We are a toy brand selling online, and we want a battery-driven walking robot: an armoured humanoid figure with guns, for children of five and over.
Most of our returns are toys that arrive broken, or that stop working after a child has held or forced them.

1. Volume is 60,000 a year. It is a cheap product, and cost decides between equal solutions.
2. It walks forward on smooth hard floors at 50 mm/s or more, with legs and arms moving. It stands unaided wherever the stride stops.
3. A child can pose shoulders and elbows by hand, even while it walks, and can hold the feet while it runs, without damage.
4. It has lights, sound and one on/off switch.
5. It runs on two AA cells (IEC R6, up to 14.5 mm across and 50.5 mm long), 3 V in all, and walks for 2 hours on a set.
6. The cells sit behind a cover that needs a tool, and the cover's fastener can't get lost.
7. With the arms hanging, and at any point of the stride, it fits a carton space 320 mm high, 200 mm wide and 160 mm deep. It weighs no more than 550 g with cells.
8. The packed toy survives a 1 m drop on any side.
9. It meets EN 71 and EN 62115. The guns fire nothing.
10. For returned toys, we must be able to swap the head, the electronics or the complete drive with one screwdriver and no cutting. Connections must not be possible to mix up.
11. The maker is a plastics moulder with a hand assembly line. A mould may have one side slide at most, and the line can't tune mechanisms or program electronics.

# The design

**What the brief really loads**

Walking on a smooth floor takes little force. The hard cases are a child holding the feet, twisting the chest or forcing an arm, and the parcel drop. I size the drive for walking, then give the forced joints something that slips or stops. The waist has neither of its own. For weight I take 4.7 N, the heaviest build I expect.

**A shuffle instead of a step**

A true step must bring the centre of mass over one foot. The inner wheels start 10 mm from the middle, so the body would have to lean at least that far each way, and every missed step is a fall and a return. Driven wheels in the feet would need a drive down each leg, or a second motor, and would still not move the legs.

I choose a shuffle. Both feet stay on the floor on free wheels, and the legs rock in opposition. A ratchet on each rear axle lets it roll forward only, so each foot in turn locks and the body is pushed on. Rubber tyres sit on the rear wheels, where the locking happens.

**Stride and speed**

The legs are 125 mm from hip to ankle. A crank with 3 mm throw, 22 mm above the hips, works in a slot in each leg top and rocks it by asin(3/22) = 7.8° each way. Each foot travels 2 × 125 × 3/22 = 34 mm against the body, so one turn gives at most 68 mm. The ratchet has 18 teeth on a 14 mm wheel and can lose 2.4 mm per step. With joint play I count on 60 mm a turn.

A foot fixed to its leg would tilt by 7.8° and lift one axle by 52 × sin 7.8° = 7 mm. A levelling link inside each leg, 12 mm behind the pivots, forms a parallelogram and keeps the sole level.

**Motor and gears in the waist**

A 130 motor is the cheap choice at 3 V. Lying crosswise, its 25 mm body and 9 mm shaft need 34 mm, and the gearbox has 27 mm inside. So it stands upright, and the gearbox neck around it becomes the bearing on which the chest turns.

An 8-tooth pinion drives a 28-tooth crown, then come 10:36, 10:36 and 10:35, together 159:1. At 9,000 rpm the crank turns at 57 rpm, which gives 57 mm/s. At 0.7 mN m and 60% efficiency it has 0.7 × 159 × 0.6 = 67 mN m, of which I count on 65. At the worst point of the swing the pin is 19 mm from the hip, and the foot still pushes with 0.065 / (0.125 × 3/19) = 3.3 N. The tyres of one foot carry about a quarter of the weight and skid well below that, so grip sets the limit and not the motor.

**When the feet are held**

A stalled motor would put about 0.3 N m on the output gear. At its 8.75 mm pitch radius that is 34 N on a tooth 2.9 mm wide with module 0.5. With a form factor of 0.3 this makes 79 MPa, above the yield of acetal. A slip clutch of three sprung acetal arms in a notched ring lets go at an estimated 0.11 N m, which brings the tooth down to 29 MPa. Lugs on the gearbox stop the legs at 8.2°, just past their swing, to keep a push beyond it off the cranks. But the crank pin's 0.1 mm of play in its slot is used up at 8.1°, so slots and lugs still have to be matched. A push back from the end of the swing always ends in the cranks, with 125/22 = 5.7 times the force on the foot, because the crank then lies in line with it and the clutch can't slip. The crankshaft runs through the crown's 10-tooth pinion and can't grow beyond 3 mm, so it is hardened after knurling, as for a 10.9 bolt, to a yield of at least 900 MPa. A push of 50 N on the foot puts 50 × 5.7 = 285 N on the crank pin, 7.2 mm outside the bearing, and bends the shaft there to 285 × 7.2 / 2.65 = 770 MPa. Where the shaft is thinned to 2.6 mm for the crank's seat, 6 mm from the middle of the pin, it can reach 285 × 6 / 1.73 = 990 MPa, which is above that yield. The push also presses the bearing with 370 N on at most 3 × 2.8 mm of ABS. That is 44 MPa, about the yield of ABS. So the shaft's ends, cranks and bearings must still be sized for that load before release: the push to allow for, a stronger seat, the crank's hold on it and a stronger bearing have to be worked out. What push they then bear is to be tested.

**Chest and arms that move for nothing**

A horn on the right leg ends in a ball 45 mm above the hip and 23 mm off the waist axis. It moves 45 × sin 7.8° = 6.1 mm each way in a fork in the chest and twists the chest by 15°. A pushrod from the pelvis to a lever on each shoulder turns that twist into about 30° of arm swing. No second motor or gear is needed.

The ball works near the outer edge of the fork, so a lip on the chest back closes that side and keeps it in when a child twists the chest. The twist then goes through the horn to the right leg and its crank, so these must be sized for it. A spring presses each lever against the arm's stub. The arm slips at an estimated 0.065 N m, so a child can pose it while the toy runs. Rubber rings give the elbows their friction.

**Cells on the back**

Upright cells need a bay of 56 mm, and the chest is 52 mm high. Crosswise, one above the other, they fit behind the neck and under a backpack cover. The cover hooks in at the top and closes with one M2.5 screw into a brass insert. A nylon washer keeps the screw in the cover.

**What is moulded, and what isn't**

At this volume all shells are injection-moulded ABS with 1.5 mm walls and mostly 1.5° of draft. Most are split into halves that pull from simple moulds. Only the outer leg halves and the soles need a slide, one each. Gears, links, levers and wheels are acetal, which runs on steel and on ABS with little grease. The cranks are die-cast zinc, because a 4 mm pin and its web come out in one piece. Shafts, rods and axles are headed or cut from steel wire. Knurled ends that must pass a running bore are thinned first. A stamped steel plate in each foot closes the axle slots and lowers the centre of mass.

**Wiring**

One board in the chest front carries the chest lamp. A voice chip that arrives programmed and a resettable fuse belong on it too, but aren't in the model yet. Supply, motor and head have plugs with 2, 3 and 4 poles. At one common pitch a small plug could still be pushed into one end of a larger socket, so theirs are 2.5, 2 and 1.5 mm. A thicker plug doesn't enter a thinner socket, and a thinner plug meets pins where it has no holes. The supply leads run in an 85 mm loop, so the chest back can lie beside the toy while its plug goes in. The slide switch breaks the positive lead.

**Building and opening it**

The gearbox is filled lying open and closed with three screws. The cranks are pressed on in a jig that sets them half a turn apart, and the legs are hung on two rods. The fronts of pelvis and chest lie face down in a nest, and arms, drive and head are laid in. One screw closes the pelvis and four close the chest. Two of those four sit under the cells, so the supply is out before the chest is opened. The same screws free the head and the drive with its legs, and two more hold the board, which comes out once drive and arms are lifted aside. The motor alone can't be changed, because the pressed cranks trap the gearbox. I accept that and swap the drive whole.

**Check against the brief**

- Cost: not costed. The many moulds and the silver paint are the items to watch.
- Speed, 50 mm/s: 57 mm/s by calculation at 3 V, to be tested on real floors. For 50 mm/s it takes 50 × 159 = 7,950 rpm, and whether the motor keeps that up as the cells run down has to be worked out.
- Standing: to be tested. With the feet level the front wheels are 23 mm ahead of the hips. With the centre of mass at an estimated 140 mm, it tips forward at about 9°.
- Posing: to be tested. Held feet: missed. Both slip torques depend on friction and moulded springs, and the crank's force on a blocked leg rises near the ends of the swing. The crankshaft's ends, cranks and bearings aren't sized yet for a push back from there.
- Switch: met, one in the positive lead. Lights and sound: not shown. The board's chip, fuse and small parts are still to be drawn.
- Two AA cells at 3 V: met, as the bay of 56 × 29.6 mm takes two of 50.5 × 14.5 mm. Two hours: to be tested. At an estimated 0.6 A it takes 1.2 Ah.
- Cover with tool and captive screw: met. The washer's 2.1 mm hole holds back the 2.5 mm thread.
- Size, 320 × 200 × 160 mm: met, 290 mm high and 179 mm wide. The feet span 126 mm at full stride, and the swinging arms bring the depth to about 140 mm.
- Mass, 550 g: met on paper. The budget is 400 g, and heavy cells and full walls could bring it to 475 g.
- Drop: to be tested. The fin, the gun barrels and the cemented shoulder shells are the exposed places. The pack that must shield them isn't designed yet.
- EN 71 and EN 62115: to be tested. Nothing is fired.
- Swapping assemblies: met. Six cross-head screws free head and drive, two more the board, and the switch goes with the chest back. Plugs that can't be mixed up: met. Supply, motor and head have three different pitches, and none fits another's socket.
- One slide per mould, no tuning or programming on the line: met.

The model doesn't have these changes due before release yet: crankshaft ends, cranks and bearings sized for the push on a blocked leg, horn and crank for a twisted chest, hip lugs matched to the slots, and the board's parts.

design.py (build123d, millimetres) builds the pieces and their assembly, and ends with product, the parts list, where each made piece names the folder of its shop programs. Its other words: bodies: what moves as one, the first standing still; joins: how the copies of a body hold; joints: a tree, each at 0 in the pose drawn; flexible: thin and springy; stops: copies that meet at the end of a range; loops: pins that close a linkage; couples: gears, screws, belts and cables; followers: pushed along until they touch; rolls: how it runs on the floor; cables: drawn only; order: each copy with the way it comes from, and how far; show: about six seconds of the product at work; along: threaded on before the wire is fixed; yearly: how many are made in a year; spec: the ratings, loads, sizes and flows of such a product; drives: what moves each axis; tools: tool points with their payload. Part 1 of 4:

FILE: design.py
import math
from bisect import bisect
from functools import cache
from itertools import accumulate

from build123d import *


# Walking toy robot. +x is its right, +y its way forward. Half shells are drawn over their parting plane XY:
# Y is the height, Z the depth in the direction of the mould's pull.

WALL = 1.5
DRAFT = 1.5  # outer walls, degrees
FINE_DRAFT = 0.6  # ribs, bosses and bores
END_DRAFT = 1.0  # floors and lids
PLAY = 0.2  # on the diameter of moulded pivots
SHAFT_PLAY, WAIST_PLAY = 0.12, 0.3
END_PLAY, LEAD_IN, KNURL_GRIP = 0.1, 0.3, 0.08

# Axes
HIP_Z, ANKLE_Z, LEG_X = 150, 25, 23
LINK_Y = -12  # levelling link, behind the leg's pivots
CRANK_Z, THROW = 172, 3  # the hips rock by asin(3 / 22)
WAIST_Z, WAIST_GAP = 180.4, 0.5
HORN_Z, HORN_R = 195, 2.6  # ball on the right leg that twists the chest
SHOULDER_Z, ARM_X, UPPER_ARM = 215.5, 58, 42.5
ROD_X, ROD_Y, ROD_Z = 21.6, 19.6, 158  # a pushrod stands here in the pelvis, and swings its arm through 30 degrees as the chest twists
LEVER_X, LEVER_ARM, LEVER_TILT = 31.5, 7.6, 16
BALL_D, ROD_D, ROD_NECK, SEAT_CONE = 4, 2.6, 1.8, 54
ARM_POSE = {1: -24, -1: 0}  # right and left shoulder, forward positive
ELBOW_POSE = {1: 26, -1: 0}
ELBOW_RANGE = 90

# Screws and locating pins
SCREW_D, SCREW_L, PILOT_D, CLEAR_D, BOSS_D, WELL_D, WELL_WALL = 2.6, 8, 2.1, 2.8, 5.2, 5.7, 1.1
SMALL_D, SMALL_L, SMALL_PILOT, SMALL_CLEAR, SMALL_BOSS = 2.2, 6.5, 1.7, 2.4, 4.4
PILOT_DEPTH = 22  # longest core pin
PEG_D, PEG_L, PEG_POST, PEG_SOCKET = 1.8, 2.6, 3.2, 4.2

# Helmet rows: height, half width, depth of the back, depth of the front, fullness
HELMET = [(240, 13.6, 14.4, 15.5, 2.3), (245.5, 16, 17.2, 19, 2.3), (251, 17.7, 19, 20.5, 2.3), (258, 19.9, 21, 21.6, 2.3), (266, 20.5, 21.8, 22, 2.3),
          (273.5, 19.4, 20.8, 21, 2.2), (280, 16.7, 17.9, 18, 2.1), (285.5, 11.8, 12.6, 12.6, 2), (287.9, 6.5, 7, 7, 2), (288.6, 3, 3.2, 3.2, 2)]
HELMET_COLLAR = [(236.2, 12, 12.2, 12.2, 2.1), (243.5, 12.6, 13, 13, 2.1)]
CREST_W, CREST_H = 12.8, 1.4
BAND_Z, BAND_H = (251.4, 266.6), 1.6
SLOTS, SLOT_H = [(264.2, 26.6), (260.7, 26.6), (257.2, 24.8), (253.7, 23)], 1.7  # height and length of each sound slot
EAR_Z, EAR_R, EAR_X = 259.6, 9.6, 13.6
KNOB_X, KNOB_Z, KNOB_R, KNOB_L = 13.1, 283, 3.9, 11.2
HELMET_SCREW, HELMET_PEGS = (0, 282.6), [(-14, 270.5), (14, 270.5)]
SPEAKER_Z, SPEAKER_DEPTH, BAFFLE_D = 260, 10.5, 28.6
SPEAKER_POSTS = [(0, 9.2), (-6.6, -6.4), (6.6, -6.4)]  # from its middle
VISOR = [(-13, 266.5), (-11, 260), (0, 258), (11, 260), (13, 266.5), (0, 265)]
VISOR_SEAT, VISOR_LED_Z = 13, 261.7
NECK_AF, NECK_BORE = 12, 8.6  # hexagonal post under the helmet; the chest closes on it and holds the helmet shut
NECK_FLANGE = [(232.7, 9, 9, 9, 2), (234.3, 9, 9, 9, 2)]

# Chest rows, as for the helmet
CHEST = [(WAIST_Z, 32.6, 25.6, 24.6, 5), (188, 34.5, 27, 26, 5), (195, 36, 28, 27.5, 4.6), (199, 39.6, 28.3, 28.3, 3.7), (204, 43.2, 28.5, 29, 3.3),
         (212, 44.6, 28.5, 29.4, 3.3), (225, 44.6, 28, 28, 3.3), (230, 44, 27, 26, 3.4), (232.3, 42, 25, 23.5, 3.4)]
COLLARS = [[(228, 13.5, 13.5, 13.5, 2), (234.2, 13.3, 13.3, 13.3, 2)], [(229, 12, 12, 12, 2), (236.1, 11.8, 11.8, 11.8, 2)]]
FIN_BASES = [[(-37.8, 227), (-24, 227), (-24, 236.4), (-37, 236.4)], [(-30, 227), (-16.5, 227), (-20.6, 240.6), (-27.2, 240.6)]]
HOSE_BASES = [[(17.5, 227), (29.6, 227), (28.6, 236), (18, 236)], [(16.4, 227), (25.4, 227), (22.8, 243), (18.4, 243)]]
FIN_DISC_AT, FIN_DISC_D = (-31.6, 233.2), 4.6
FIN_T, FIN_FOOT_X = 3.2, (-34.4, -29.6)
HOSE_PATH = [(24.8, 240.8), (27.4, 242.8), (30.4, 243.9), (33.5, 243.9), (36, 242.4), (37.5, 239.9), (38.1, 236.9), (38, 233.8)]
HOSE_D, HOSE_BEAD, HOSE_PLUG_Z = 2.4, 4.7, 239.6
CHEST_SCREWS, CHEST_SEAT = [(-38, 225), (38, 225)], 3.5
BAY_SCREWS, BAY_SEAT = [(-15, 200.6), (15, 200.6)], 11.4  # under the cells; they shut the chest on its waist bearing
BAY_SCREW_L, BAY_BOSS = 25, 5  # a tube of the back meets the front's boss this far ahead of the seam
CHEST_PEGS = [(-36.5, 204.2), (36.5, 204.2)]
SHOULDER_BOSS_D, SHOULDER_BOSS_X, BEARING_RIB_X = 21, 46.4, 36.5
TOWER_R, TOWER_TOP, SHELF_Z = 11.8, 212.7, 211.3  # the gearbox neck, on which the chest turns
FLOOR_WINDOW = [(17.4, 0), (17.9, -8), (28.5, -8), (31, 0), (30.3, 12.5), (25.5, 20.4), (18.5, 20.8)]  # for horn and pushrod
FORK_REAR_X, FORK_FRONT_X, FORK_END_X = 20.4, 17.5, 23.9  # inner edges of the two jaws for the horn's ball, and their outer edge, which the right pushrod passes
FORK_LIP_T, FORK_LIP_REACH, FORK_LIP_Z = 1.4, 1.5, (HORN_Z - 2, HORN_Z + 1.5)  # lip beside the ball; it reaches past the seam
LAMP_Z, LAMP_D, LAMP_SEAT = 220, 11, 23.5
BOARD_SIZE, BOARD_T, BOARD_Z, BOARD_DEPTH, BOARD_HOLES = (46, 16), 1.6, 221.3, 18.4, [(-19.5, -3.6), (19.5, -3.6)]
BOARD_PROP_X, CLIP_AT = 7.6, (11.5, 224.5)  # ribs behind the sockets, and the clip for the supply's leads

# Battery bay for two AA cells (IEC R6: 14.5 by 50.5 at most), and its cover
CELL_D, CELL_L, CELL_Z, CELL_DEPTH = 14.3, 50.3, (205.1, 219.7), 22.4
BAY_X, BAY_Z, BAY_FLOOR = 28, (197.6, 227.2), 15.1
COVER_SEAT, COVER_X, COVER_Z, EARS_X, EARS_Z = 30, 32, (195, 230.3), 35, (204, 222.5)
HOOK_X, HOOK_Z = (11.5, 25.5), (228.9, 230.1)
COVER_SCREW_Z, COVER_PAD, TAB_W = 188.3, 27.8, 10
INSERT_SEAT, INSERT_D, INSERT_L, RETAINER_SEAT, RETAINER_D, RETAINER_T = 26.8, 3.5, 4, 30.3, 5, 0.5
CAPTIVE_L, CAPTIVE_THREAD_L, CAPTIVE_WAIST = 8, 3, 1.9
TANK_X, TANK_R, TANK_Z = 22.6, 7.4, (197.5, 227)
PACK = [(-13.4, 225.4), (-11.2, 198.6), (11.2, 198.6), (13.4, 225.4)]
PACK_H = 8
CONTACT_X, CONTACT_DEPTH, CONTACT_T, CONTACT_W, CONTACT_R = 22.2, 7, 0.4, 6, 1
CONTACT_LEAN, CONTACT_FLARE, CONTACT_TIP, CONTACT_TAG = 8, 35, 3.6, 4.8
SWITCH_X, SWITCH_Z, SWITCH_FACE, KNOB_SIZE = 11, 190.4, 23.4, (6, 5)
BUMP_X, BUMP_R = 20.7, 2.7

# Pelvis rows, as for the helmet
PELVIS = [(133.5, 9, 16, 14, 3), (135, 17, 21, 18, 3.5), (138, 28, 24, 22, 4), (142, 35, 25.8, 24.2, 4), (147, 38.2, 26.8, 25.4, 3.8), (154, 38.8, 27.2, 26, 3.5),
          (162, 36.4, 26.5, 26, 3.5), (171, 33.1, 25, 25, 3.8), (176, 32.3, 24.4, 24.4, 4), (WAIST_Z - WAIST_GAP, 32.2, 24.3, 24.3, 4)]
SEAT_PLATE = [(0, 148.4, 16), (11, 152.6, 12), (18.5, 159.8, 8), (28.8, 161, 2), (28.6, 170.6, 2), (17.5, 170.8, 3), (13.5, 175, 0), (13, 178, 0)]  # right half
BEADS, BEAD_R, BEAD_ARC_R, BEAD_ARC_Z, BEAD_SWEEP = 12, 2.8, 19, 181, 98
PELVIS_SCREW, PELVIS_PEGS = (0, 143.7), [(-30.4, 169), (30.4, 169)]
THIGH_OPENING = (5.6, -19.8, 22, 146.4)  # inner edge, rear, front and height
LID_OPENING = (29.6, 20.4)  # half sizes
CRADLE_X, CRADLE_Z = 10.5, [(153.6, 159.6), (167.2, 170.6)]
SOCKET_R, SOCKET_T, SOCKET_STEP, SOCKET_SCREW = 3.1, 4, 2.2, -5.6  # cap over a pushrod's lower ball, from the ball's centre

# Leg rows: height, rear, front, outer side, inner side, fullness
LEG = [(32.7, -20.5, 21, 17.9, 21.5, 3.9), (44, -22.3, 22, 19.8, 21.8, 3.8), (57, -24.5, 22.5, 20.8, 21.8, 3.7), (68, -25.3, 22.5, 20.9, 21.7, 3.5),
       (77, -24, 22, 20.4, 20.6, 3.3), (88, -19.5, 20.5, 18.7, 17, 3.2), (95, -17.5, 19.5, 18.4, 15, 3.2), (102, -18, 19.5, 19.1, 15.2, 3.2),
       (116, -19, 20, 20.4, 16.2, 3.2), (128, -17.8, 19.5, 20.5, 16, 3.2), (138, -16.4, 18, 20, 15, 3.2), (143.3, -16, 16.5, 17.4, 12.4, 3.2)]
KNEE_Z, KNEE_D, KNEE_OUT, KNEE_IN = 93.4, 9.6, 22.4, 18.8
THIGH_RING_Z, ANKLE_FLAP = 125, [(-4.5, 27.8), (7.5, 27.8), (9, 35), (-6, 35)]
LEG_SCREWS, LEG_PEGS = [(2, 113), (2, 50)], [(11, 135), (12, 78), (13, 39)]
TAB_T, TAB_RIB_Y, TAB_RIB_T, CRANK_PIN_D = 3, 4.65, 2.3, 4
HIP_HUB_D, HIP_HUB_IN, HIP_HUB_OUT = 8, 7.4, 8  # the hub's diameter, and its ends from the leg's seam
HIP_STOP, HIP_STOP_SPAN = 8.2, (12.5, 18)  # angle, just past the crank's swing, and distance from the hip
TONGUE_DEPTH, TONGUE_R = (2, 5), 4.2
LINK_T, LINK_W, LINK_EYE_R = 2.8, 3.6, 3.2

# Foot rows: height, inner side, outer side, heel; then where it has narrowed, toe, the toe's inner and outer side; radii at heel and toe
FOOT = [(8.5, 1.5, 54.5, -39.5, 36, 52, 8.5, 39, 8, 11), (13, 1.7, 53.8, -38.8, 29, 50, 9.5, 39, 8, 11), (18, 2.2, 51, -36.8, 19, 45, 11.5, 36.5, 8, 10.5),
        (23.5, 3.6, 46.2, -33.6, 8, 36, 13, 34.5, 7.5, 9.5), (27.3, 5.3, 41.4, -30.4, 2, 26.5, 13.5, 33.6, 7, 8.5), (29.5, 7.5, 37.6, -27.4, 0, 20, 14, 33, 6, 8)]
FOOT_WIDEST_Y = -11
HEEL_TAB_X, HEEL_TAB_W, HEEL_TAB_Z = 20.5, 13.6, 43.4
POD_AT, POD_Z, POD_D = (48, -13), 14.2, 9.2
SOLE_Z = 1.5
WHEEL_D, WHEEL_W, WHEEL_X, AXLE_Y, AXLE_D = 14, 5, (10, 33), (-29, 23), 2
TYRE_BORE, TYRE_W, TYRE_ROOM, WHEEL_GATE_R, AXLE_END_D = 11, 4, 1.3, 3.3, 1.7
RATCHET_TEETH, RATCHET_R, RATCHET_T, PAWL_AT, PAWL_T, PAWL_SEAT = 18, (4.2, 5), 2, (5.6, 10), 2, 25
PAWL_STOP_T, PAWL_STOP_Y, PAWL_STOP_Z, PAWL_LIFT = 1, (-24, -18), 21.4, 18.4  # rib in the foot over the pawl's tail, and the angle at which they meet
FOOT_SCREWS, BALLAST_Z, BALLAST_T, BALLAST_Y = [(36, -12), (23, 34)], 8.1, 1.2, (-35.9, 46)
CHEEK_GAP, CHEEK_OUT, PIN_D, ANKLE_PIN_L, LINK_PIN_L = 3, 3.4, 2, 10, 7
BRACE_Y, BRACE_T, BRACE_REACH, BRACE_TOP = 2.5, 1.2, 8, 18.5  # ribs across the sole, which brace the ankle lug

# Arms, from the shoulder axis. Shell rows: distance from the arm's middle, half depth, height, fullness
PAULDRON = [(-10.6, 19, 22, 2.7), (3, 19.2, 22.2, 2.6), (12, 18.2, 20.7, 2.5), (21.5, 14.6, 16.6, 2.4), (27.5, 10, 11.7, 2.3), (30.4, 5.6, 7.6, 2.2), (31.4, 2.6, 4.2, 2.2)]
PAULDRON_RIM, PAULDRON_PEGS, PAULDRON_PEG_D, ARM_TOP = -7.2, (-4.5, 4.5), 3.4, 9.5
ARM_STEPS = [(-14.2, 12.3, 14.2), (-19.4, 10.4, 10.6)]  # lower edge, half depth, height
SADDLES, SADDLE_FOOT = (-7.5, 11.5), 4  # two ribs in the shell that are cemented round the arm's cap
ARM_R, ARM_H, ARM_PEGS = 8.2, 7.6, [(0, -10), (0, -33)]
ARM_CAP_OUT, ARM_CAP_IN, ARM_CAP_R, ARM_CAP_ROUND = 14.4, 10.6, 12.4, 6
STUB_D, STUB_DRAFT, STUB_END_X, SPINDLE_D, SPINDLE_END_X = 10, 0.5, 35.2, 5.4, 23.5  # the stub is 10 across where it enters the chest
LEVER_R, LEVER_W, SPRING_OD, SPRING_WIRE, SPRING_FREE = 5.8, 4, 7.8, 1.1, 10.8
CAP_T, CAP_PEG, CAP_SCREW, LEVER_TAIL = 3.2, 12, 16.6, 1.3
SPIGOT_D, CHEEK_H, RING_CORD = 5, 10.3, 1.5
STOP_X, STOP_Y = 1.1, -10  # lug under the elbow, which stops the arm when it is straight

# Forearms, from the elbow axis. Rows: height, rear, front, side, fullness
GAUNTLET = {-1: [(-34, -11, 11, 9.5, 4), (-13, -14, 14, 12.6, 4), (-9.6, -13.6, 13.6, 12.2, 4)], 1: [(-34, -11.5, 12, 9.2, 5), (-22, -12.2, 13, 9.6, 5), (-9.6, -12.6, 13.4, 10, 5)]}
FIST = {-1: [(-58.5, -7, 11, 5.6, 3), (-56, -10, 14, 8.3, 3), (-49, -11.5, 15, 10.2, 3), (-42, -10.5, 14, 9.3, 3), (-36, -8.5, 9.5, 7.8, 3), (-30, -8.5, 9, 7.6, 3)],
        1: [(-56, -8.5, 11, 6.4, 4), (-53.5, -11.6, 14, 9.2, 4.6), (-47, -13, 15, 10.8, 5), (-41, -12.4, 14, 10.2, 5), (-35.5, -10.8, 11, 8.4, 4.6), (-30, -9.5, 10, 7.6, 4.4)]}
PALM_H = {-1: 8.8, 1: 9.2}  # the inner half of a fist is flat, and passes the thigh
PALM_HOLLOW = {-1: (-8.4, -52, -40, 3.2), 1: (-9.6, -45.6, -36.6, 4.8)}  # behind the curled fingers: front, lower and upper edge, floor
FORK_TOP = {-1: (2.6, 7), 1: (5.2, 9.6)}  # rear ledge and cheek
FOREARM_PEGS = {-1: [(0, -18), (-5.4, -47)], 1: [(0, -18), (0, -48), (30, -80)]}
GRIP_Y, GRIP_D, GUN_SPLAY = -48.5, 7.4, 4.5  # the black gun's round peg in the left fist
GUN_PEGS, MUZZLE_D = [(23, -57), (21, -87)], 9
GRIP_RIB_Y, GRIP_RIB_T = 3.2, 1.1  # two ribs across the gun back the root of its peg
MUZZLE = {-1: (21, -107), 1: (29, -108.4)}

# Gearbox: 8 into a crown of 28, then 10:36, 10:36 and 10:35, together 159:1
MODULE, PRESSURE_ANGLE, BACKLASH, SHIFT, MOTOR_SHIFT = 0.5, 20, 0.04, 0.4, 0.3
MOTOR_TEETH, CROWN_TEETH, PINION_TEETH, WHEEL_TEETH, OUTPUT_TEETH = 8, 28, 10, 36, 35
WHEEL_T, PINION_L, HUB_L = 2, 3.6, 4
CROWN_HUB_X, CROWN_X, CROWN_FACE_X, CROWN_TIP_X, CROWN_END_X = -10.2, -4.2, -2.7, -1.72, 1.3
CROWN_HUB_D, CROWN_R, CROWN_THRUST = 5.4, (6.9, 7.6, 8.3), 0.02  # the tooth force keeps the hub on its boss, so it is drawn there
GEAR_X, OUTPUT_X, CLUTCH_X, CRANK_X = (-1.2, 2.4), 5.1, 6.7, 15.9
CLUTCH_R, CLUTCH_W, CLUTCH_L, CLUTCH_ARMS, CLUTCH_NOTCHES = 6, 3.6, 6, 3, 9
CLUTCH_ARM_T, CLUTCH_SWEEP, NOSE_H, NOSE_SLOPES, OUTPUT_HUB = 1.35, 84, 0.4, (58, 16), (5.2, 2.4)
CLUTCH_GATE = 3.4, -45  # radius and angle
SHAFT_D, JOURNAL_D, COLLAR_D, COLLAR_X = 3, 3.4, 4.6, (4.8, 5.6)  # crankshaft; the output gear runs on its journal, between collar and clutch
SEAT_D, SEAT_X = 2.6, 17  # ends that are knurled are thinned to this diameter, so that they pass the running bores
GEAR_SHAFT_L, MOTOR_Z, PINION_Z = 24, 186, (177.2, 180.8, 184)
GEARBOX = [(-17.3, 145.8), (17.3, 145.8), (17.3, 169), (7.5, 179), (-7.5, 179), (-17.3, 169)]
GEARBOX_X, GEARBOX_EARS = 15, [(-17, 174.8), (0, 218), (20, 151)]
HIP_ROD_D, HIP_THREAD, HIP_THREAD_L, WASHER_T = 4, 3, 5.4, 0.8
LINK_ROD_D, CAP_L = 3, 4.5

STAGE = MODULE * (PINION_TEETH + WHEEL_TEETH) / 2
LAST_STAGE = MODULE * (PINION_TEETH + OUTPUT_TEETH) / 2
SPREAD = math.acos(LAST_STAGE / (2 * STAGE)) / 2
GEAR_AT = [(STAGE * math.sin(SPREAD), CRANK_Z - STAGE * math.cos(SPREAD)), (-LAST_STAGE * math.sin(SPREAD), CRANK_Z - LAST_STAGE * math.cos(SPREAD))]
HIP_ROD_X, LINK_ROD_X = LEG_X + HIP_HUB_OUT + END_PLAY, LEG_X + TAB_T + PLAY  # from the middle to the head, and to the shoulder
JOURNAL_END_X = CLUTCH_X + OUTPUT_HUB[1] + PLAY
FORK_JAW_DEPTH, FORK_LIP_X = HORN_R + 0.15, FORK_END_X + HORN_R + END_PLAY
ROD_TOP = (LEVER_X, LEVER_ARM * math.cos(math.radians(LEVER_TILT)), SHOULDER_Z + LEVER_ARM * math.sin(math.radians(LEVER_TILT)))
ROD_L = math.dist((ROD_X, ROD_Y, ROD_Z), ROD_TOP)
AXLE_Z = WHEEL_D / 2
WEB_X = LEG_X - TAB_T - 0.3  # outer face of a crank
SPRING_L = LEVER_X - SPINDLE_END_X

SOCKETS, SOCKET_Y = {"Supply": (14.5, 2), "Motor": (0, 3), "Head": (-14.5, 4)}, 5.2
PIN_HOLE, LED_HOLE, LED_PITCH = {2: 1, 3: 0.75, 4: 0.75}, 0.9, 2.5  # pin holes by the socket's number of poles

# Bought units, by their catalogues
# Plugs by their number of poles; each has a pitch of its own, so that none fits another's socket
PLUG_TYPES = {2: ("B2B-XH-A", "XHP-2", 3), 3: ("B3B-PH-K", "PHR-3", 2), 4: ("B4B-ZR", "ZHR-4", 1)}  # socket, plug, amperes
PLUG_PITCH, PLUG_END, PLUG_SIDES = {2: 2.5, 3: 2, 4: 1.5}, {2: 2.45, 3: 1.95, 4: 1.5}, {2: (-3.4, 2.35), 3: (-2.8, 1.7), 4: (-2.2, 1.3)}
PLUG_H, PLUG_MATED = {2: 7, 3: 6, 4: 6}, {2: 9.8, 3: 8, 4: 8}  # room kept for the socket's height, and for the pair's
PLUG_PIN, PLUG_TAIL = {2: 0.64, 3: 0.5, 4: 0.5}, 3.4
DC_MOTOR_D, DC_MOTOR_FLATS = 20.1, 15.1  # can of a 130 motor: diameter, and thickness over the flats
DC_MOTOR_BODY, DC_MOTOR_CAP, DC_MOTOR_TABS = 25, 5, 3  # lengths: can with its end cap, end cap, terminals behind it
DC_MOTOR_SHAFT, DC_MOTOR_SHAFT_L = 2, 9  # shaft, and its end from the front
DC_MOTOR_BOSS, DC_MOTOR_BOSS_H = 6.1, 1.6  # boss round the shaft
SPEAKER_D, SPEAKER_H = 28, 5
SPEAKER_RIM, SPEAKER_RIM_H = 2, 0.6  # gasket on the rim
SPEAKER_TRAY, SPEAKER_FLOOR = 2.6, 22  # basket: depth, and diameter of its floor
SPEAKER_CUP, SPEAKER_VENT = 13.5, 2.2  # magnet cup, and vents in the floor
SLIDE_SWITCH_L, SLIDE_SWITCH_W, SLIDE_SWITCH_H, SLIDE_SWITCH_TRAVEL = 12.7, 6.9, 8, 4
SLIDE_SWITCH_LEVER, SLIDE_SWITCH_LEVER_X, SLIDE_SWITCH_LEVER_Y = 4, 4, 3  # how far the lever stands out; its size along the travel and across
SLIDE_SWITCH_PITCH, SLIDE_SWITCH_PIN = 4.7, 1.2  # three solder tags


# ---------------------------------------------------------------- shapes that many pieces use

def tan(degrees):
    return math.tan(math.radians(degrees))


def polar(radius, degrees):
    return radius * math.cos(math.radians(degrees)), radius * math.sin(math.radians(degrees))


def between(x0, x1, y0, y1):
    return [(x0, y0), (x1, y0), (x1, y1), (x0, y1)]


def around(x, y, wide, high):
    return between(x - wide / 2, x + wide / 2, y - high / 2, y + high / 2)


def handed(points, side):
    return [(side * p[0], *p[1:]) for p in points]


def symmetric(points):
    return [*points, *handed([p for p in points[::-1] if p[0]], -1)]


def outline(points, radius=0.0, inset=0.0, z=0.0):
    """A polygon with round corners (a third number is a corner's own radius), moved in by inset."""
    corners, wire = [Vector(p[0], p[1], z) for p in points], []
    sense = math.copysign(1, sum(a.cross(b).Z for a, b in zip(corners, corners[1:] + corners[:1])))
    for k, corner in enumerate(corners):
        come, go = (corner - corners[k - 1]).normalized(), (corners[(k + 1) % len(corners)] - corner).normalized()
        turn = math.atan2(come.cross(go).Z, come.dot(go))
        corner += Vector(0, 0, sense).cross(come + go) * (inset / (1 + come.dot(go)))
        r = points[k][2] if len(points[k]) > 2 else radius
        r = r and max(r - inset * sense * math.copysign(1, turn), 0.3)
        reach = r * math.tan(abs(turn) / 2)
        wire.append((corner - come * reach, corner + (go - come).normalized() * (r / math.cos(turn / 2) - r) if r else None, corner + go * reach))
    edges = []
    for (start, crown, end), following in zip(wire, wire[1:] + wire[:1]):
        if crown is not None:
            edges.append(Edge.make_three_point_arc(start, crown, end))
        if (following[0] - end).length > 1e-6:
            edges.append(Edge.make_line(end, following[0]))
    return Wire(edges)


def prism(points, z0, z1, radius=0.0, taper=DRAFT, inset=0.0, edge=0.0):
    """The outline at z0, drawn to z1 and narrowing on the way by taper (negative: widening); edge rounds the far end."""
    way = Vector(0, 0, math.copysign(1, z1 - z0))
    solid = Solid.extrude(Face(outline(points, radius, inset, z0)), way * abs(z1 - z0))
    if taper:
        solid = solid.draft([f for f in solid.faces() if abs(f.normal_at().Z) < 0.5], Plane((0, 0, z0), z_dir=way), taper)
    return solid.fillet(edge, solid.faces().sort_by(Axis((0, 0, 0), way))[-1].edges()) if edge else solid


def lump(points, high, radius=0.0, edge=1.0, inset=0.0):
    """A drafted block on the parting plane with a round top edge; with inset, the room inside it."""
    kept = lambda r: r if r - inset > 0.6 else 0
    return prism([(*p[:2], kept(p[2] if len(p) > 2 else radius)) for p in points], -0.7 - inset / 5, high - inset, 0, DRAFT, inset, kept(edge) and edge - inset)


def post(at, z0, z1, d, flare=FINE_DRAFT):
    """A round pin or bore along Z: d across at z0, and widening toward z1 by flare (negative: narrowing)."""
    base, high = Plane((at[0], at[1], z0), z_dir=(0, 0, z1 - z0)), abs(z1 - z0)
    return Solid.make_cone(d / 2, d / 2 + high * tan(flare), high, base) if flare else Solid.make_cylinder(d / 2, high, base)


def ball(x, y, z, radius):
    return Solid.make_sphere(radius, Plane((x, y, z), x_dir=(0, 0, -1), z_dir=(0, 1, 0)), angle1=-90)


def turned(profile, origin=(0, 0, 0), along=(0, 1, 0), seam=(0, 0, -1)):
    """A solid of revolution; the profile is (radius, distance along the axis[, corner radius])."""
    plane = Plane(origin, x_dir=seam, z_dir=Vector(seam).cross(Vector(along)))
    return Solid.revolve(plane * Face(outline(profile)), 360, Axis(origin, along))


def bore(d, z0, z1, at=(0, 0), leads=(LEAD_IN, LEAD_IN)):
    """A hole along Z from z0 up to z1, with a lead-in at each end."""
    r, (low, high) = d / 2, leads
    wall = [*([(r + low, z0), (r, z0 + low)] if low else [(r, z0)]), *([(r, z1 - high), (r + high, z1)] if high else [(r, z1)])]
    return turned([(0, z0), *wall, (0, z1)], (*at, 0), (0, 0, 1), (1, 0, 0))


def bearing(at, start, end, d):
    """A bore from start up to end that bears on its last 2.8 and has draft on the rest, with a lead-in at each end."""
    r, land = d / 2, end - 2.8
    wide = r + (land - start) * tan(FINE_DRAFT)
    return turned([(0, start), (wide + LEAD_IN, start), (wide, start + LEAD_IN), (r, max(land, start + 1)), (r, end - LEAD_IN), (r + LEAD_IN, end), (0, end)], (*at, 0), (0, 0, 1), (1, 0, 0))


def upright(points, y0, y1, radius=0.0):
    """A prism along Y, from an outline in X and Z."""
    return Solid.extrude(Plane.XZ.offset(-y0) * Face(outline(points, radius)), (0, y1 - y0, 0))


def crosswise(points, x0, x1, radius=0.0):
    """A prism along X, from an outline in Y and Z."""
    return Solid.extrude(Plane.YZ.offset(x0) * Face(outline(points, radius)), (x1 - x0, 0, 0))


def joined(solids):
    first, *rest = solids
    return first.fuse(*rest) if rest else first


def row_at(rows, y):
    """The row at y, on curves that pass through the given rows and never overshoot them."""
    k = min(max(bisect([r[0] for r in rows], y) - 1, 0), len(rows) - 2)
    rate = lambda i, c: (rows[i + 1][c] - rows[i][c]) / (rows[i + 1][0] - rows[i][0])

    def slope(i, c):
        p, q = rate(max(i - 1, 0), c), rate(min(i, len(rows) - 2), c)
        return 2 * p * q / (p + q) if p * q > 0 else 0

    h = rows[k + 1][0] - rows[k][0]
    t = min(max((y - rows[k][0]) / h, 0), 1)
    return [(1 + 2 * t) * (1 - t) ** 2 * rows[k][c] + t * (1 - t) ** 2 * h * slope(k, c) + t * t * (3 - 2 * t) * rows[k + 1][c] + t * t * (t - 1) * h * slope(k + 1, c)
            for c in range(1, len(rows[0]))]


def arch(y, x0, x1, high, fullness, lean, skirt):
    """A section across Y: a superellipse over x0 to x1 that leans in by the draft and reaches skirt under the parting."""
    middle, half, rise = (x0 + x1) / 2, (x1 - x0) / 2 + skirt * tan(DRAFT), high + skirt
    slant = min(rise * tan(DRAFT), 0.6 * half)
    ups = [(abs(math.sin(k * math.pi / 200)) ** (2 / fullness) if 0 < k < 200 else 0, math.cos(k * math.pi / 200)) for k in range(201)]
    fine = [(middle + (half - slant * up) * math.copysign(abs(c) ** (2 / fullness), c), rise * up - skirt) for up, c in ups]
    run = [0, *accumulate(math.dist(a, b) for a, b in zip(fine, fine[1:]))]
    spots = [(bisect(run, s := run[-1] * k / 12) - 1, s) for k in range(1, 12)]
    picked = [fine[0], *([u + (v - u) * (s - run[i]) / (run[i + 1] - run[i]) for u, v in zip(fine[i], fine[i + 1])] for i, s in spots), fine[-1]]
    points = [Vector(x, y + lean * z, z) for x, z in picked]
    ways = [Vector(-slant, way * rise * lean, way * rise).normalized() * (run[-1] / 12) for way in (1, -1)]
    return Wire([Edge.make_spline(points, ways, parameters=list(range(13)), scale=False), Edge.make_line(points[-1], points[0])])


@cache
def hull(rows, inset=0.0, open_start=False):
    """A smooth half body along Y through rows (y, x0, x1, height, fullness), with drafted ends. inset gives the room inside, a negative one a raised skin."""
    first, last, table = rows[0][0], rows[-1][0], []
    start, end = first + (-1 - abs(inset) if open_start and inset else inset), last - inset
    pick, sign = (min if inset > 0 else max), math.copysign(1, inset)
    for k in range(121):
        y = start + (end - start) * k / 120
        near = [(row_at(rows, y + inset * j / 6), sign * abs(inset) * math.sqrt(1 - (j / 6) ** 2)) for j in (range(-6, 7) if inset else [0])]
        x0, x1, high = (way * pick(way * row[c] - less for row, less in near) for c, way in enumerate((-1, 1, 1)))
        if min(x1 - x0, 2 * high) > 2.4:
            table.append((y, x0, x1, high, row_at(rows, y)[3]))
    run = [0, *accumulate(math.hypot(b[0] - a[0], max(abs(v - u) for u, v in zip(a[1:4], b[1:4]))) for a, b in zip(table, table[1:]))]
    count, sections = 2 if len(rows) == 2 else 2 * len(rows), []
    for k in range(count):
        s = run[-1] * k / (count - 1)
        i = min(bisect(run, s) - 1, len(run) - 2)
        row = [u + (v - u) * (s - run[i]) / (run[i + 1] - run[i]) for u, v in zip(table[i], table[i + 1])]
        sections.append(arch(*row, tan(END_DRAFT) * (1 - 2 * (row[0] - start) / (end - start)), 0.7 + inset / 5))
    return Solid.make_loft(sections)


def half_rows(table, back):
    """The rows of the back or the front half of a body that is symmetric from side to side."""
    return tuple((z, -w, w, rear if back else front, n) for z, w, rear, front, n in table)


def depth_at(rows, x, y):
    x0, x1, high, n = row_at(rows, y)
    return high * (1 - abs((2 * x - x0 - x1) / (x1 - x0)) ** n) ** (1 / n)


def relief(rows, high, points, radius=0.0, foot=-0.2, inset=0.0):
    """A raised panel that follows the body's surface."""
    skin = hull(rows, -high)
    return skin & prism(points, foot, max(r[3] for r in rows) + high + 1, radius, FINE_DRAFT, inset)


def rib(points, edge, root=40):
    """A rib inside a shell; it thickens from its edge toward the wall."""
    return prism(points, edge, root, taper=-FINE_DRAFT)


def screw_boss(at, end=0.0, d=BOSS_D, pilot=PILOT_D, root=40, deep=PILOT_DEPTH):
    return post(at, end, root, d) - post(at, end - 1, min(root + 1, end + deep), pilot + 0.08, -FINE_DRAFT)


def gussets(at, inner, outer, edge):
    """Four ribs that brace a boss on the wall."""
    return [Pos(*at) * Rot(Z=90 * k) * rib(between(inner, outer, -0.5, 0.5), edge) for k in range(4)]


def well_tube(at, end=0.0):
    return post(at, end, 40, WELL_D + 2 * WELL_WALL, END_DRAFT)


def well(at, end=0.0):
    """The way of a screw's head down to its seat, and its clearance hole."""
    return post(at, end + WALL, 45, WELL_D, END_DRAFT) + post(at, end - 1, end + 2, CLEAR_D, 0)


def peg_posts(places, male):
    return [post(at, 0, 40, PEG_POST) if male else screw_boss(at, 0, PEG_SOCKET, PEG_D + PLAY + 0.05, deep=17) for at in places]


def pegs(places):
    return [turned([(0, -PEG_L), (PEG_D / 2 - 0.3, -PEG_L), (PEG_D / 2, 0.5 - PEG_L), (PEG_D / 2, 0.5), (0, 0.5)], (*at, 0), (0, 0, 1), (1, 0, 0)) for at in places]


def ball_seat(x, y, ways):
    """The seat of a pushrod's ball, with a cone for the rod's swing on each of the ways along Y."""
    cones = [turned([(0, way * 0.6), (0.6 * tan(SEAT_CONE), way * 0.6), (2.6 * tan(SEAT_CONE), way * 2.6), (0, way * 2.6)], (x, y, 0)) for way in ways]
    return joined([ball(x, y, 0, (BALL_D + PLAY) / 2), *cones])


def mirrored(part, about=Plane.XY):
    with BuildPart() as other_hand:
        add(part)
        mirror(about=about, mode=Mode.REPLACE)
    return other_hand.part


# ---------------------------------------------------------------- head

def helmet_form(back, inset):
    knob_r, knob_l = KNOB_R - inset, KNOB_L - inset
    knob = [(0, -1 - inset / 5), (knob_r, -1 - inset / 5), (knob_r - 0.25, knob_l, knob_r - 0.5), (0, knob_l)]
    return [hull(half_rows(HELMET, back), inset), hull(half_rows(HELMET_COLLAR, back), inset),
            *[turned(knob, (side * KNOB_X, KNOB_Z, 0), (0, 0, 1), (0, -1, 0)) for side in (1, -1)]]


def neck_post(y0, y1, grow=0.0):
    return upright([polar((NECK_AF / 2 + grow) / math.cos(math.pi / 6), 60 * k) for k in range(6)], y0, y1)


def neck_bore(grow=0.0):
    return turned(between(0, NECK_BORE / 2 + grow, 231, 239))


def sound_slots():
    return [prism(around(0, z, length, SLOT_H), SPEAKER_DEPTH + 1, 30, 0.4, -FINE_DRAFT) for z, length in SLOTS]


def helmet_skin(back):
    rows = half_rows(HELMET, back)
    with BuildPart() as skin:
        add(helmet_form(back, 0))
        add(relief(rows, CREST_H, between(-CREST_W / 2, CREST_W / 2, BAND_Z[1] - (1 if back else -1), 295)))  # crest
        add([ball(side * EAR_X, EAR_Z, 0, EAR_R) & prism(handed(between(16, 30, 245, 275), side), -0.3, 12, taper=0) for side in (1, -1)])  # ear pieces
        add([neck_post(NECK_FLANGE[1][0] - 0.8, HELMET_COLLAR[0][0] + 0.8), hull(half_rows(NECK_FLANGE, back))])
    return skin.part


def make_helmet_back():
    rows, pitch = half_rows(HELMET, True), SLOTS[0][0] - SLOTS[1][0]
    baffle = post((0, SPEAKER_Z), SPEAKER_DEPTH - 2, 25, BAFFLE_D + 2, END_DRAFT) - post((0, SPEAKER_Z), SPEAKER_DEPTH - 3, 26, BAFFLE_D + 0.06, -END_DRAFT)
    seats = [Pos(0, SPEAKER_Z) * Rot(Z=angle) * rib(between(SPEAKER_D / 2 - SPEAKER_RIM, BAFFLE_D / 2 + 0.4, -0.5, 0.5), SPEAKER_DEPTH, 25) for angle in (45, 90, 135, 225, 270, 315)]
    with BuildPart() as shell:
        add(helmet_skin(True))
        add(relief(rows, BAND_H / 2, between(-25, 25, *BAND_Z)))  # band, with ribs along it between the slots
        add([relief(rows, BAND_H, around(0, SLOTS[0][0] + pitch * (0.5 - k), 40, 2.6), foot=-0.3) for k in range(len(SLOTS) + 1)])
        add([relief(rows, 0.6, points, 0.6) for points in (between(-9.4, 9.4, 245.2, 252.5), between(10.4, 24, 245.4, 252.5), between(-24, -10.4, 245.4, 252.5))])  # nape plates
        add(relief(rows, 0.3, between(-24, 24, 242.4, 246)))  # step under them
        split(bisect_by=Plane.XY)
        add(joined(helmet_form(True, WALL)).cut(well_tube(HELMET_SCREW), rib(between(-2.6, 2.6, 285, 290), 0), baffle, *seats, *peg_posts(HELMET_PEGS, True)), mode=Mode.SUBTRACT)
        add([well(HELMET_SCREW), neck_bore(), *sound_slots()], mode=Mode.SUBTRACT)
        add(pegs(HELMET_PEGS))
    return shell.part


def visor_window():
    return prism(VISOR, VISOR_SEAT - 2, 30, 1.5, END_DRAFT, -0.03)


def speaker_posts(root=25):
    """Crossed ribs that hold the speaker's basket down on its seats."""
    cross = symmetric([(0.4, -1.5), (0.4, -0.4), (1.5, -0.4), (1.5, 0.4), (0.4, 0.4), (0.4, 1.5)])
    return [Pos(x, SPEAKER_Z + y) * rib(cross, SPEAKER_TRAY + 0.5 - SPEAKER_DEPTH, root) for x, y in SPEAKER_POSTS]


def make_helmet_front():  # face
    rows = half_rows(HELMET, False)
    frame = prism(VISOR, VISOR_SEAT, 30, 1.5, -FINE_DRAFT, -1.2)
    with BuildPart() as shell:
        add(helmet_skin(False))
        add(relief(rows, BAND_H / 2, symmetric([(0, 255.5), (13, 257.5), (25, 257.5), (25, 264), (15, 269), (0, 268.4)])))  # brow and visor frame
        add(relief(rows, 0.9, symmetric([(4.5, 242), (9.5, 247), (10.5, 254.6), (0, 253.4)]), 0.8))  # mouth guard
        add([relief(rows, BAND_H + 0.2, around(x, 248, 1.4, 7), 0.6) for x in (-4.5, -1.5, 1.5, 4.5)])
        split(bisect_by=Plane.XY)
        add(joined(helmet_form(False, WALL)).cut(screw_boss(HELMET_SCREW), frame, *speaker_posts(), *peg_posts(HELMET_PEGS, False)), mode=Mode.SUBTRACT)
        add(speaker_posts(0))
        add([visor_window(), neck_bore()], mode=Mode.SUBTRACT)
        mirror(about=Plane.XY, mode=Mode.REPLACE)
    return shell.part


def led_socket(at, seat, d=3.04):
    return post(at, seat, seat + 12, d + 2) - post(at, seat - 1, seat + 13, d, 0)


def make_visor():
    rows, flange = half_rows(HELMET, False), VISOR_SEAT - 1.2
    with BuildPart() as lens:
        add(prism(VISOR, VISOR_SEAT, 30, 1.5, END_DRAFT, 0.1) & hull(rows, -0.3))
        add(prism(VISOR, flange, VISOR_SEAT, 1.5, END_DRAFT, -1))
        add((prism(VISOR, flange - 1, 30, 1.5, END_DRAFT, 1.1) & hull(rows, 0.9)) - led_socket((0, VISOR_LED_Z), flange), mode=Mode.SUBTRACT)
        mirror(about=Plane.XY, mode=Mode.REPLACE)
    return lens.part


# ---------------------------------------------------------------- chest

def cover_outline(top=COVER_Z[1]):
    return [(COVER_X, COVER_Z[0]), (COVER_X, EARS_Z[0]), (EARS_X, EARS_Z[0]), (EARS_X, EARS_Z[1]), (COVER_X, EARS_Z[1]), (COVER_X, top)]


def chest_form(back, inset):
    bases = zip([*FIN_BASES, *HOSE_BASES], (6.4, 6, 6.4, 5.6) if back else (9, 10, 17, 8))
    parts = [hull(half_rows(CHEST, back), inset), *[hull(half_rows(rows, back), inset) for rows in COLLARS], *[lump(points, deep, 1.2, 0.8, inset) for points, deep in bases]]
    if back and inset:
        parts.append(prism(between(-COVER_X - 0.9 + inset, COVER_X + 0.9 - inset, BAY_Z[0] + 0.5, BAY_Z[1] - 0.5), COVER_SEAT - inset, 12, taper=-DRAFT))
    return parts


def shoulder_bore(side, grow=0.0):
    """It tapers as the arm's stub does."""
    radius = lambda x: (STUB_D + PLAY) / 2 + grow + (x - SHOULDER_BOSS_X) * tan(STUB_DRAFT)
    return turned([(0, 33), (radius(33), 33), (radius(50), 50), (0, 50)], (0, SHOULDER_Z, 0), (side, 0, 0))


def floor_openings(back):
    """The waist bearing and the two windows beside it."""
    window = [(x, -y if back else y) for x, y in FLOOR_WINDOW]
    span = WAIST_Z - 1, WAIST_Z + WALL + 0.8
    return [turned(between(0, TOWER_R + WAIST_PLAY / 2, *span)), *[upright(handed(window, side), *span, 1.5) for side in (1, -1)]]


def ornament_seats(grow=0.0):
    """Notches in the seam for the fin's foot and the hose's two ends."""
    return [prism(between(*FIN_FOOT_X, 234, 238), -1, FIN_T / 2 + 0.05 + grow, taper=0, inset=-0.05 - grow),
            turned(between(0, HOSE_D / 2 + grow, 20.6, 25), (0, HOSE_PLUG_Z, 0), (1, 0, 0)),
            turned(between(0, HOSE_D / 2 + grow, 229.6, 234), (HOSE_PATH[-1][0], 0, 0))]


def chest_skin(back):
    r = SHOULDER_BOSS_D / 2
    with BuildPart() as skin:
        add(chest_form(back, 0))
        add([turned([(0, 40), (r, 40), (r, SHOULDER_BOSS_X - 0.2, 0.5), (0, SHOULDER_BOSS_X)], (0, SHOULDER_Z, 0), (side, 0, 0)) for side in (1, -1)])  # shoulder bosses
    return skin.part


def fork_lip(root=40):
    """It closes the fork's outer side, so that the horn's ball stays between the jaws when the chest is forced"""
    return rib(between(FORK_LIP_X, FORK_LIP_X + FORK_LIP_T, *FORK_LIP_Z), -FORK_LIP_REACH, root)


def chest_ribs(back):
    """Bearings for the shoulders and the gearbox neck, and one side of the horn's fork"""
    shelf = rib(between(-15, 15, SHELF_Z - 0.55, SHELF_Z + 0.55), 0) - turned(between(0, TOWER_R + WAIST_PLAY / 2, SHELF_Z - 3, SHELF_Z + 3))
    jaws = between(FORK_REAR_X if back else FORK_FRONT_X, FORK_END_X, HORN_Z - 0.9, HORN_Z + 0.7), between(LEG_X - 1.4, LEG_X, HORN_Z, HORN_Z + 3.5)
    fork = [rib(jaw, FORK_JAW_DEPTH) for jaw in jaws]
    if back:  # the lip, and a web that ties it to the jaw
        fork += [fork_lip(), rib(between(LEG_X - 0.7, FORK_LIP_X + FORK_LIP_T / 2, HORN_Z - 0.2, HORN_Z + 1.3), FORK_JAW_DEPTH)]
    return [shelf, *fork, *[rib(handed(between(BEARING_RIB_X - 0.7, BEARING_RIB_X + 0.7, 205.6, 221.9 if back else 223.7), side), 0) for side in (1, -1)], *peg_posts(CHEST_PEGS, back)]


def chest_openings(back):
    return [*floor_openings(back), *ornament_seats(), shoulder_bore(1), shoulder_bore(-1), neck_post(233, 238, PLAY / 2)]


def battery_bay(grow=0.0):
    return prism(between(-BAY_X, BAY_X, *BAY_Z), BAY_FLOOR - grow, 36, 1, -END_DRAFT, -grow)


def contact_windows():
    return [prism(around(side * (BAY_X - 1.9), z, 3.4, CONTACT_W + 0.4), BAY_FLOOR - 2, BAY_FLOOR + 1, taper=0) for side in (1, -1) for z in CELL_Z]


def hook_pockets():
    """Room under the two lips that hold the cover's hooks; its steel comes from inside."""
    return [prism(handed(between(*HOOK_X, *HOOK_Z), side), COVER_SEAT + PLAY, 18, taper=-FINE_DRAFT) for side in (1, -1)]


def hook_recesses():
    return [prism(handed(between(*HOOK_X, BAY_Z[1] - 1, HOOK_Z[0]), side), COVER_SEAT - 1.4, COVER_SEAT + 3, taper=0) for side in (1, -1)]


def switch_window():
    return prism(around(SWITCH_X, SWITCH_Z, KNOB_SIZE[0] + SLIDE_SWITCH_TRAVEL + 0.6, KNOB_SIZE[1] + 0.3), SWITCH_FACE, 29.5, taper=0)


def chest_screws():
    """Place, and depth of the floor under the head."""
    return [*[(at, CHEST_SEAT) for at in CHEST_SCREWS], *[(at, BAY_SEAT) for at in BAY_SCREWS]]


def bay_tubes(root):
    return [post(at, -BAY_BOSS, root, BOSS_D - 0.2) for at in BAY_SCREWS]


def contact_screws():
    return [(CONTACT_X, CELL_Z[0]), (CONTACT_X, CELL_Z[1]), (-CONTACT_X, sum(CELL_Z) / 2)]

def make_chest_back():
    rows = half_rows(CHEST, True)
    insert_hole = post((0, COVER_SCREW_Z), INSERT_SEAT, 22, INSERT_D, 0)  # M2.5 heat-set insert, melted in from inside; the screw draws it on the shoulder
    clip = [rib(around(CLIP_AT[0], CLIP_AT[1] + way * 1.1, 5, 1), BAY_FLOOR - WALL - 3.6, BAY_FLOOR - 1) for way in (1, -1)]
    cradle = rib(between(3.3, 22, SWITCH_Z - 4.8, SWITCH_Z + 4.8), SWITCH_FACE - 4).cut(
        prism(around(SWITCH_X, SWITCH_Z, SLIDE_SWITCH_L + PLAY, SLIDE_SWITCH_W + PLAY), SWITCH_FACE, 15, taper=-FINE_DRAFT),
        prism(between(5, 20.9, SWITCH_Z - 2.9, SWITCH_Z + 2.9), SWITCH_FACE + 1.4, 15, taper=-FINE_DRAFT))
    inside = [battery_bay(WALL), cradle, post((0, COVER_SCREW_Z), INSERT_SEAT - INSERT_L, 30, 7), *chest_ribs(True), *[well_tube(*screw) for screw in chest_screws()],
              *bay_tubes(BAY_SEAT + 1), *clip, *[screw_boss(at, CONTACT_DEPTH, SMALL_BOSS, SMALL_PILOT, BAY_FLOOR - 1) for at in contact_screws()]]
    with BuildPart() as shell:
        add(chest_skin(True))
        add(prism(symmetric(cover_outline(230.7)), COVER_SEAT, 12, 0, -END_DRAFT, -0.9))  # the cover's platform
        add([prism(handed(between(HOOK_X[0] - 1.2, HOOK_X[1] + 1.2, HOOK_Z[0], 231.5), side), COVER_SEAT - 0.5, COVER_SEAT + 1.5, taper=0) for side in (1, -1)])  # lips
        add(post((0, COVER_SCREW_Z), COVER_PAD, 24, 8.6, 5))
        add(ball(BUMP_X, SWITCH_Z, depth_at(rows, BUMP_X, SWITCH_Z) - 1, BUMP_R))
        add([post(FIN_DISC_AT, 7, 5.6, FIN_DISC_D, 8), post(FIN_DISC_AT, 7.5, 6, FIN_DISC_D / 2, 8)])  # boss on the fin's base
        split(bisect_by=Plane.XY)
        add(joined(chest_form(True, WALL)).cut(*inside), mode=Mode.SUBTRACT)
        add(battery_bay() - prism(around(0, sum(CELL_Z) / 2, 40, 1.3), BAY_FLOOR - 1, 19.3, taper=END_DRAFT), mode=Mode.SUBTRACT)
        add([*bay_tubes(0), fork_lip(0)])
        add([*chest_openings(True), *[well(*screw) for screw in chest_screws()]], mode=Mode.SUBTRACT)
        add([post(at, BAY_SEAT, -BAY_BOSS - 1, CLEAR_D) for at in BAY_SCREWS], mode=Mode.SUBTRACT)
        add([*contact_windows(), *hook_pockets(), switch_window(), insert_hole], mode=Mode.SUBTRACT)
        add([*hook_recesses(), post((0, COVER_SCREW_Z), 22, 30, 2.7, 0)], mode=Mode.SUBTRACT)
        add(pegs(CHEST_PEGS))
    return shell.part


def lamp_window():
    return post((0, LAMP_Z), LAMP_SEAT - 1, 34, LAMP_D, -END_DRAFT)


def make_chest_front():  # breast plates, ribs and lamp
    rows = half_rows(CHEST, False)
    inside = [post((0, LAMP_Z), LAMP_SEAT, 35, LAMP_D + 2.4), *chest_ribs(False), *[screw_boss(at, -CHEST_SEAT, BOSS_D - 0.2) for at in CHEST_SCREWS],
              *[screw_boss(at, BAY_BOSS, BOSS_D - 0.2) for at in BAY_SCREWS], *[screw_boss((x, BOARD_Z + y), BOARD_DEPTH + BOARD_T, SMALL_BOSS, SMALL_PILOT) for x, y in BOARD_HOLES],
              *[rib(around(side * BOARD_PROP_X, BOARD_Z + SOCKET_Y + 1, 1, 9), BOARD_DEPTH + BOARD_T) for side in (1, -1)]]
    with BuildPart() as shell:
        add(chest_skin(False))
        add([relief(rows, 1.2, handed([(9.5, 227), (9.5, 214), (4, 208), (14, 203), (33, 207), (36, 227)], side), 2) for side in (1, -1)])
        add([relief(rows, 0.9, around(0, z, wide, 3.6), 1.4) for z, wide in ((185.5, 30), (191, 34), (196.5, 38))])
        add(post((0, LAMP_Z), 30.4, 26, LAMP_D + 3.6, 10))
        add(lump(between(11, 19, 231.4, 235.9), 2, 0.7, 0.6))  # wall from the collar to the hose's base
        split(bisect_by=Plane.XY)
        add(joined(chest_form(False, WALL)).cut(*inside), mode=Mode.SUBTRACT)
        add([screw_boss(at, -CHEST_SEAT, BOSS_D - 0.2, root=0) for at in CHEST_SCREWS])
        add([*chest_openings(False), lamp_window()], mode=Mode.SUBTRACT)
        mirror(about=Plane.XY, mode=Mode.REPLACE)
    return shell.part


def chest_lens_form(inset):
    r, top = LAMP_D / 2 - 0.15 - inset, 8.6 - inset
    return turned([(0, -1.2 - inset), (r, -1.2 - inset), (r - 0.2, top, r - 1.5), (0, top)], along=(0, 0, 1), seam=(1, 0, 0))


def make_chest_lens():
    with BuildPart() as lens:
        add(chest_lens_form(0))
        add(post((0, 0), -1.2, 0, LAMP_D + 2, -END_DRAFT))
        add(chest_lens_form(1.2) - led_socket((0, 0), -1.2, 3.3), mode=Mode.SUBTRACT)  # its lamp stands on the board
    return lens.part


def cover_form(inset):
    """The two tanks and the pack between them, from the plate's outer face."""
    r, (low, high), face = TANK_R - inset, TANK_Z, COVER_SEAT + WALL - 0.6
    tank = [(0, low + inset), (r - 2.4, low + inset, 1.6), (r - 2, 201.3 + inset), (r, 201.6 + inset, 0.4), (r, high - inset, r - 0.3), (0, high - inset)]
    above = prism(between(-40, 40, 190, 235), COVER_SEAT + 0.5 - inset, 50, taper=0)
    return [*[turned(tank, (side * TANK_X, 0, face)) & above for side in (1, -1)], prism(PACK, COVER_SEAT + 0.5 - inset, face + PACK_H - inset, 2.6, 7, inset * 0.88, max(1.4 - inset, 0.3))]


def retainer_pocket(grow=0.0):
    """It holds the retaining washer, and takes the captive screw's thread when that is undone"""
    return post((0, COVER_SCREW_Z), RETAINER_SEAT + grow, COVER_PAD - 1, RETAINER_D - 0.1 + 2 * grow)


def make_battery_cover():
    face, crown = COVER_SEAT + WALL, COVER_SEAT + WALL - 0.6 + PACK_H
    notch = [(HOOK_X[1] + 1.4, COVER_Z[1]), (HOOK_X[1] + 1.4, HOOK_Z[0] - 0.15), (HOOK_X[0] - 1.4, HOOK_Z[0] - 0.15), (HOOK_X[0] - 1.4, COVER_Z[1])]
    tab = [(TAB_W / 2, COVER_SCREW_Z - TAB_W / 2, TAB_W / 2 - 0.1), (TAB_W / 2, COVER_Z[0], 0.4)]
    ring = lambda x, z, d: Solid.make_torus(TANK_R - 0.25, d / 2, Plane((x, z, face - 0.6), x_dir=(0, 0, -1), z_dir=(0, 1, 0)))
    outside = lambda x0, x1: prism(between(x0, x1, 190, 235), face - 0.7, 50, taper=0)
    with BuildPart() as cover:
        add(prism(symmetric([*tab, *cover_outline(), *notch]), COVER_SEAT, face, 0.4))
        add(cover_form(0))
        for x in (-TANK_X, TANK_X):
            add([ring(x, z, 1.6) & outside(x - 10, x + 10) for z in (216, 202.8)])  # hoops
            add([ring(x, z, 1.8) & outside(x + way * 2.6, x + way * 10) for z in (212.4, 209.3, 206.2) for way in (1, -1)])  # ribs on both flanks
        add(prism([(-9.8, 217), (-7, 205), (7, 205), (9.8, 217)], crown - 0.5, crown + 1, 0.8, 15))  # flap
        add(prism(around(0, 226, 17.6, 3.4), face - 0.5, crown - 2.6, 1, 4, edge=0.5))  # hinge bar
        add([prism(around(x, 226, 2, 4.2), face - 0.5, crown - 2.1, 0.6, 2) for x in (-6, 0, 6)])
        add(prism(around(0, 201.2, 8.4, 4.4), face - 0.5, crown + 0.7, 0.8, 2))  # catch
        add([ball(x, z, at - 0.3, 1.2) for x, z, at in ((-6.4, 222, crown), (0, 222, crown), (6.4, 222, crown), (-1.9, 201.2, crown + 0.7), (1.9, 201.2, crown + 0.7))])  # rivets
        add(cover_form(WALL - 0.1), mode=Mode.SUBTRACT)
        add([prism(handed(between(HOOK_X[0] + 0.2, HOOK_X[1] - 0.2, BAY_Z[1] + 0.2, HOOK_Z[1] - 0.15), side), COVER_SEAT, COVER_SEAT - 1.2, taper=0) for side in (1, -1)])  # hooks
        add([post((0, COVER_SCREW_Z), COVER_PAD, COVER_SEAT + 0.5, RETAINER_D + 2.2, DRAFT), post((0, COVER_SCREW_Z), face + 1.8, face - 0.5, 7.6, 8)])
        add([post((0, COVER_SCREW_Z), 20, 40, 2.7, 0), post((0, COVER_SCREW_Z), face, 40, 5.5, DRAFT), retainer_pocket()], mode=Mode.SUBTRACT)
    return cover.part


def make_switch_slider():
    """Pushed on the switch's lever; its flange is trapped behind the chest's wall."""
    wide, high = KNOB_SIZE
    with BuildPart() as slider:
        with BuildSketch():
            with Locations((1.95, 0)):
                Rectangle(wide + 5.1, high + 0.6)
        extrude(amount=1.2)
        add(prism(around(0, 0, wide, high), 1.2, 5.2, taper=FINE_DRAFT))
        with Locations(*[Location((x, 0, 5.1), (90, 0, 0)) for x in (-1.9, 0, 1.9)]):  # thumb ridges
            Cylinder(0.6, high - 0.3)
        add(prism(around(0, 0, SLIDE_SWITCH_LEVER_X - 0.04, SLIDE_SWITCH_LEVER_Y - 0.04), -1, SLIDE_SWITCH_LEVER - 0.1, taper=0), mode=Mode.SUBTRACT)
    return slider.part


def make_fin():
    x0, x1 = FIN_FOOT_X
    with BuildPart() as fin:
        with BuildSketch():
            with BuildLine():
                Polyline((x0 - 0.3, 236.45), (-41.2, 247.2), (-40.4, 249), (-37.6, 248.6), (-28.2, 240.2), (-28.5, 236.45), (x1, 236.45), (x1, 234.7),
                         (x1 + 0.8, 234.7), (x1 + 0.8, 233.4), (x0 - 0.8, 233.4), (x0 - 0.8, 234.7), (x0, 234.7), (x0, 236.45), close=True)
            make_face()
            fillet(vertices().filter_by_position(Axis.Y, 245, 250), 0.8)
        extrude(amount=FIN_T / 2, both=True)
    return fin.part


def make_hose():
    path = [(22.6, HOSE_PLUG_Z), *HOSE_PATH[:-1], (HOSE_PATH[-1][0], 233.5)]
    spine = Edge.make_spline([Vector(*p) for p in path], [(1, 0, 0), (0, -1, 0)])
    bead = [(0, -1.1), (HOSE_BEAD / 2, -1.1, 1.05), (HOSE_BEAD / 2, 1.1, 1.05), (0, 1.1)]
    plug = lambda a, b: [(0, a), (HOSE_D / 2, a), (HOSE_D / 2, b + 1), (HOSE_D / 2 + 0.75, b + 1), (HOSE_D / 2 + 0.75, b), (0, b)]
    with BuildPart() as hose:
        add(Solid.sweep(Face(Wire.make_circle(HOSE_D / 2 - 0.1, Plane(spine @ 0, x_dir=(0, 0, -1), z_dir=(1, 0, 0)))), Wire([spine])))
        add([turned(bead, spine @ t, spine % t) for t in (0.115 + 0.124 * k for k in range(len(HOSE_PATH)))])
        add([turned(plug(23.3, 20.3), (0, HOSE_PLUG_Z, 0), (1, 0, 0)), turned(plug(233.8, 229.7), (HOSE_PATH[-1][0], 0, 0))])  # ends, trapped in the seam
    return hose.part


# ---------------------------------------------------------------- pelvis

def pelvis_form(back, inset):
    return [hull(half_rows(PELVIS, back), inset)]


def pelvis_openings(back):
    """The thighs' two openings and the one in the lid. Their edges lean 3 degrees, for the mould's halves shut there."""
    inner, rear, front, top = THIGH_OPENING
    deep, (x, y) = -rear if back else front, LID_OPENING
    thigh = [(inner - 0.8, -2), (50, -2), (50, deep), (inner + 0.5, deep, 5)]
    thighs = [upright(handed(thigh, side), 125, top + 1) & crosswise([(120, -3), (top + 0.7, -3), (top - 1.1, 30), (120, 30)], -60, 60) for side in (1, -1)]
    return [*thighs, upright([(-x, -2), (x, -2), (x - 1.2, y, 6), (1.2 - x, y, 6)], WAIST_Z - 3.4, WAIST_Z + 1)]


def gearbox_cradle():
    """Ribs that hold the gearbox by its outline and its two sides"""
    case = Solid.extrude(Plane((-20, 0, 0), x_dir=(0, 0, 1), z_dir=(-1, 0, 0)) * Face(outline(GEARBOX, 3, 0.1)), (40, 0, 0))
    return [*[rib(around(side * CRADLE_X, 169.5, 1, 19), 12.5) - case for side in (1, -1)], *[rib(handed(between(GEARBOX_X + 0.1, GEARBOX_X + 1.1, *span), side), 13) for side in (1, -1) for span in CRADLE_Z]]
